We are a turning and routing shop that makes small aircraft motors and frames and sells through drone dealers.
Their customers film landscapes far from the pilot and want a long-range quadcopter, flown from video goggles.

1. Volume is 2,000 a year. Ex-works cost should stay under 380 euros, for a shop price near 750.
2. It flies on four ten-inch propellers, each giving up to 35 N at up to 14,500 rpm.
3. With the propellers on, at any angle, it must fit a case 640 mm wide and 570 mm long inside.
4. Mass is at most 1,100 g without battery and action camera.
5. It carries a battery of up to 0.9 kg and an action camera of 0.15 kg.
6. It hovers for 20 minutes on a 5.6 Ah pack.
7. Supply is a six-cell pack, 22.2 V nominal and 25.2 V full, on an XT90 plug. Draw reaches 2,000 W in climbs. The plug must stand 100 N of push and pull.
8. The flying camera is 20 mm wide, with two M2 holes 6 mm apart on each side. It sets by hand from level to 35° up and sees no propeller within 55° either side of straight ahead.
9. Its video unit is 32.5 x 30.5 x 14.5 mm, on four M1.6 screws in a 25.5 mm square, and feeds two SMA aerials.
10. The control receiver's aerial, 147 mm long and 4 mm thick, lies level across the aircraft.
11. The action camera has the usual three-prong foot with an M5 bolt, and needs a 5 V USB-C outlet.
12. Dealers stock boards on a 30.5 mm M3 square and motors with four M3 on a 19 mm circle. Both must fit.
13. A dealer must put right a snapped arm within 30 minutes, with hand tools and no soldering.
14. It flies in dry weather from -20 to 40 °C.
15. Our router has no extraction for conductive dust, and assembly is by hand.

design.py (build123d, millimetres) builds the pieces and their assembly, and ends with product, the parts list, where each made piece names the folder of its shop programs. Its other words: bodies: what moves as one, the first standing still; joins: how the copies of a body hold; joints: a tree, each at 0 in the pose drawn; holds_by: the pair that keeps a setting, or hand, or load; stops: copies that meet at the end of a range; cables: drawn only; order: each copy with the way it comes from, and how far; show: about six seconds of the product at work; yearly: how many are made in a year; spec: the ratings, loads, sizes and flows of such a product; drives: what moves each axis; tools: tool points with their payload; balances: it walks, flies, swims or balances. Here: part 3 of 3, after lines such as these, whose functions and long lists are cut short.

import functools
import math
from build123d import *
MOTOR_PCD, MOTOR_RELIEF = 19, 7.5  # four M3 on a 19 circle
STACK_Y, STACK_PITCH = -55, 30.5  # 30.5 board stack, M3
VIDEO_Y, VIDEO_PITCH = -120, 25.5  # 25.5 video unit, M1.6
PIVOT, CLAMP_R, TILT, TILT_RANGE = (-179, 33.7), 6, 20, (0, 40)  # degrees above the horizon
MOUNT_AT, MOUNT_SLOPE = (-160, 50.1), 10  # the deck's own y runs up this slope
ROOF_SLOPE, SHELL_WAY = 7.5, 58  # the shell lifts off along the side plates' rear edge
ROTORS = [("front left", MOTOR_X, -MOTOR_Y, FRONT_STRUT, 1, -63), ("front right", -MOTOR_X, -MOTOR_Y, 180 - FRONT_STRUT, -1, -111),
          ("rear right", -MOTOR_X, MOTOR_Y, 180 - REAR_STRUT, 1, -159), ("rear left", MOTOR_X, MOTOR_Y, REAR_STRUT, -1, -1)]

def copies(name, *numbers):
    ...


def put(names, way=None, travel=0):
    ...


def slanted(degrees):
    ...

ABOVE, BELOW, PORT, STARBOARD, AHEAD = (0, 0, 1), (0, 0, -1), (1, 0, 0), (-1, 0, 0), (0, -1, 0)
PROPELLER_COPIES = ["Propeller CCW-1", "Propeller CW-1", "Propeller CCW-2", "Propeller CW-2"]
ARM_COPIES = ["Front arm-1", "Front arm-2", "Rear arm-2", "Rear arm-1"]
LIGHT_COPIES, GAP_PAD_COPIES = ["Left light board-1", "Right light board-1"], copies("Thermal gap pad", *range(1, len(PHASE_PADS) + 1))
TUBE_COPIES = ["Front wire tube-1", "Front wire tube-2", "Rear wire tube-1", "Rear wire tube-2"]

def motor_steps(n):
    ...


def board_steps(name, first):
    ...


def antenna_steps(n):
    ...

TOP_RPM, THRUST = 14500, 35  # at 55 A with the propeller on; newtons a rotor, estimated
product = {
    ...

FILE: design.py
    "order": [
        {"group": "deck", "steps": [put("Upper plate-1"), put(copies("Press nut", *range(1, 11)), ABOVE, 5), put(copies("Stack screw", 1, 2, 3, 4), BELOW, 40),
                                    put(copies("Stack nut", 1, 2, 3, 4), ABOVE, 35), put("Video unit-1", ABOVE, 10), put(copies("Video screw", 1, 2, 3, 4), BELOW, 12), put("Receiver-1", ABOVE, 10)]},
        put("Bottom plate-1"), put(ARM_COPIES, ABOVE, 15), put("@deck", ABOVE, 15), put(copies("Arm screw", *range(1, 11)), BELOW, 22),
        put("Shell bracket-1", ABOVE, 20),
        {"group": "tail", "steps": [put("Tail bulkhead-1"), put(["Battery plug-1", *copies("Battery pin", 1, 2)], AHEAD, 20), put(copies("Plug screw", 1, 2), AHEAD, 12)]},
        put("@tail", ABOVE, 20), put(copies("Long arm screw", 3, 4, 5, 6), BELOW, 24),
        {"group": "mount", "steps": [put("Action camera mount-1"), put(copies("Cage insert", 1, 2), PORT, 10), put([*copies("Cage insert", 3, 4), "Bolt insert-1"], STARBOARD, 10),
                                     put("USB outlet-1", slanted(MOUNT_SLOPE - 90), 12), put(copies("Outlet screw", 1, 2), slanted(MOUNT_SLOPE - 90), 10)]},
        {"group": "aerial", "steps": [put("Aerial holder-1"), put("Receiver aerial-1", ABOVE, 12)]},
        {"group": "nose", "steps": [put("Left side plate-1"), put("@mount", STARBOARD, 20), put(copies("Cage screw", 1, 2), PORT, 15), put("Chin guard-1", STARBOARD, 20),
                                    put("@aerial", STARBOARD, 100), put("Camera damper-1", STARBOARD, 30), put(["Camera-1", "Camera lens-1"], STARBOARD, 30),
                                    put(copies("Camera screw", 1, 2), PORT, 12), put("Camera damper-2", STARBOARD, 10), put("Right side plate-1", STARBOARD, 70),
                                    put(copies("Cage screw", 3, 4), STARBOARD, 15), put(copies("Camera screw", 3, 4), STARBOARD, 12)]},
        put(copies("Foot shim", 1, 2), ABOVE, 15), put("@nose", ABOVE, 50), put([*copies("Long arm screw", 1, 2), *copies("Foot screw", 1, 2)], BELOW, 24),
        *[step for n in range(1, 5) for step in motor_steps(n)], put(TUBE_COPIES, ABOVE, 10), put([*copies("Lead pad", 1, 2, 3, 4), "Board rest-1"], ABOVE, 10),
        *board_steps("Speed controller", 1), {"group": "sink", "steps": [put("Heat sink-1"), put(GAP_PAD_COPIES, BELOW, 5)]}, put("@sink", ABOVE, 28),
        put(copies("Stack spacer", 1, 2, 3, 4), ABOVE, 25), *board_steps("Flight controller", 5), put(copies("Stack lock nut", 1, 2, 3, 4), ABOVE, 10),
        {"group": "shell", "steps": [put("Shell-1"), *antenna_steps(1), *antenna_steps(2), put("GPS module-1", BELOW, 30),
                                     put(LIGHT_COPIES[0], STARBOARD, 8), put(LIGHT_COPIES[1], PORT, 8)]},
        put("@shell", slanted(SHELL_WAY), 60), put(["Shell front screw-1", "Shell rear screw-1"], PORT, 12), put(["Shell front screw-2", "Shell rear screw-2"], STARBOARD, 12),
        put("Belly pad-1", BELOW, 10), put(PROPELLER_COPIES, ABOVE, 20), put(copies("Propeller nut", 1, 2, 3, 4), ABOVE, 12)],
    "show": [{"move": {"camera tilt": TILT_RANGE[0] - TILT}, "seconds": 0.8}, {"move": {"camera tilt": TILT_RANGE[1] - TILT}, "seconds": 0.8}, {"light": True, "seconds": 0.4},
             {"move": {f"{r[0]} rotor": 360 for r in ROTORS}, "seconds": 1.5, "steady": True}, {"move": {f"{r[0]} rotor": 2520 for r in ROTORS}, "seconds": 3.2, "steady": True}],
    "spec": {"grams": 1020, "volts": 22.2, "watts": 2000, "celsius": [-20, 40], "rpm": TOP_RPM,
             "loads": [{"on": f"Motor base-{n}", "newtons": THRUST, "way": list(ABOVE)} for n in (1, 4)],
             "mates": [["Upper plate-1", f"holes {STACK_PITCH}"], ["Upper plate-1", f"holes {VIDEO_PITCH}"], *[[c, f"PCD {MOTOR_PCD}"] for c in ("Front arm-1", "Rear arm-1")]]},
}
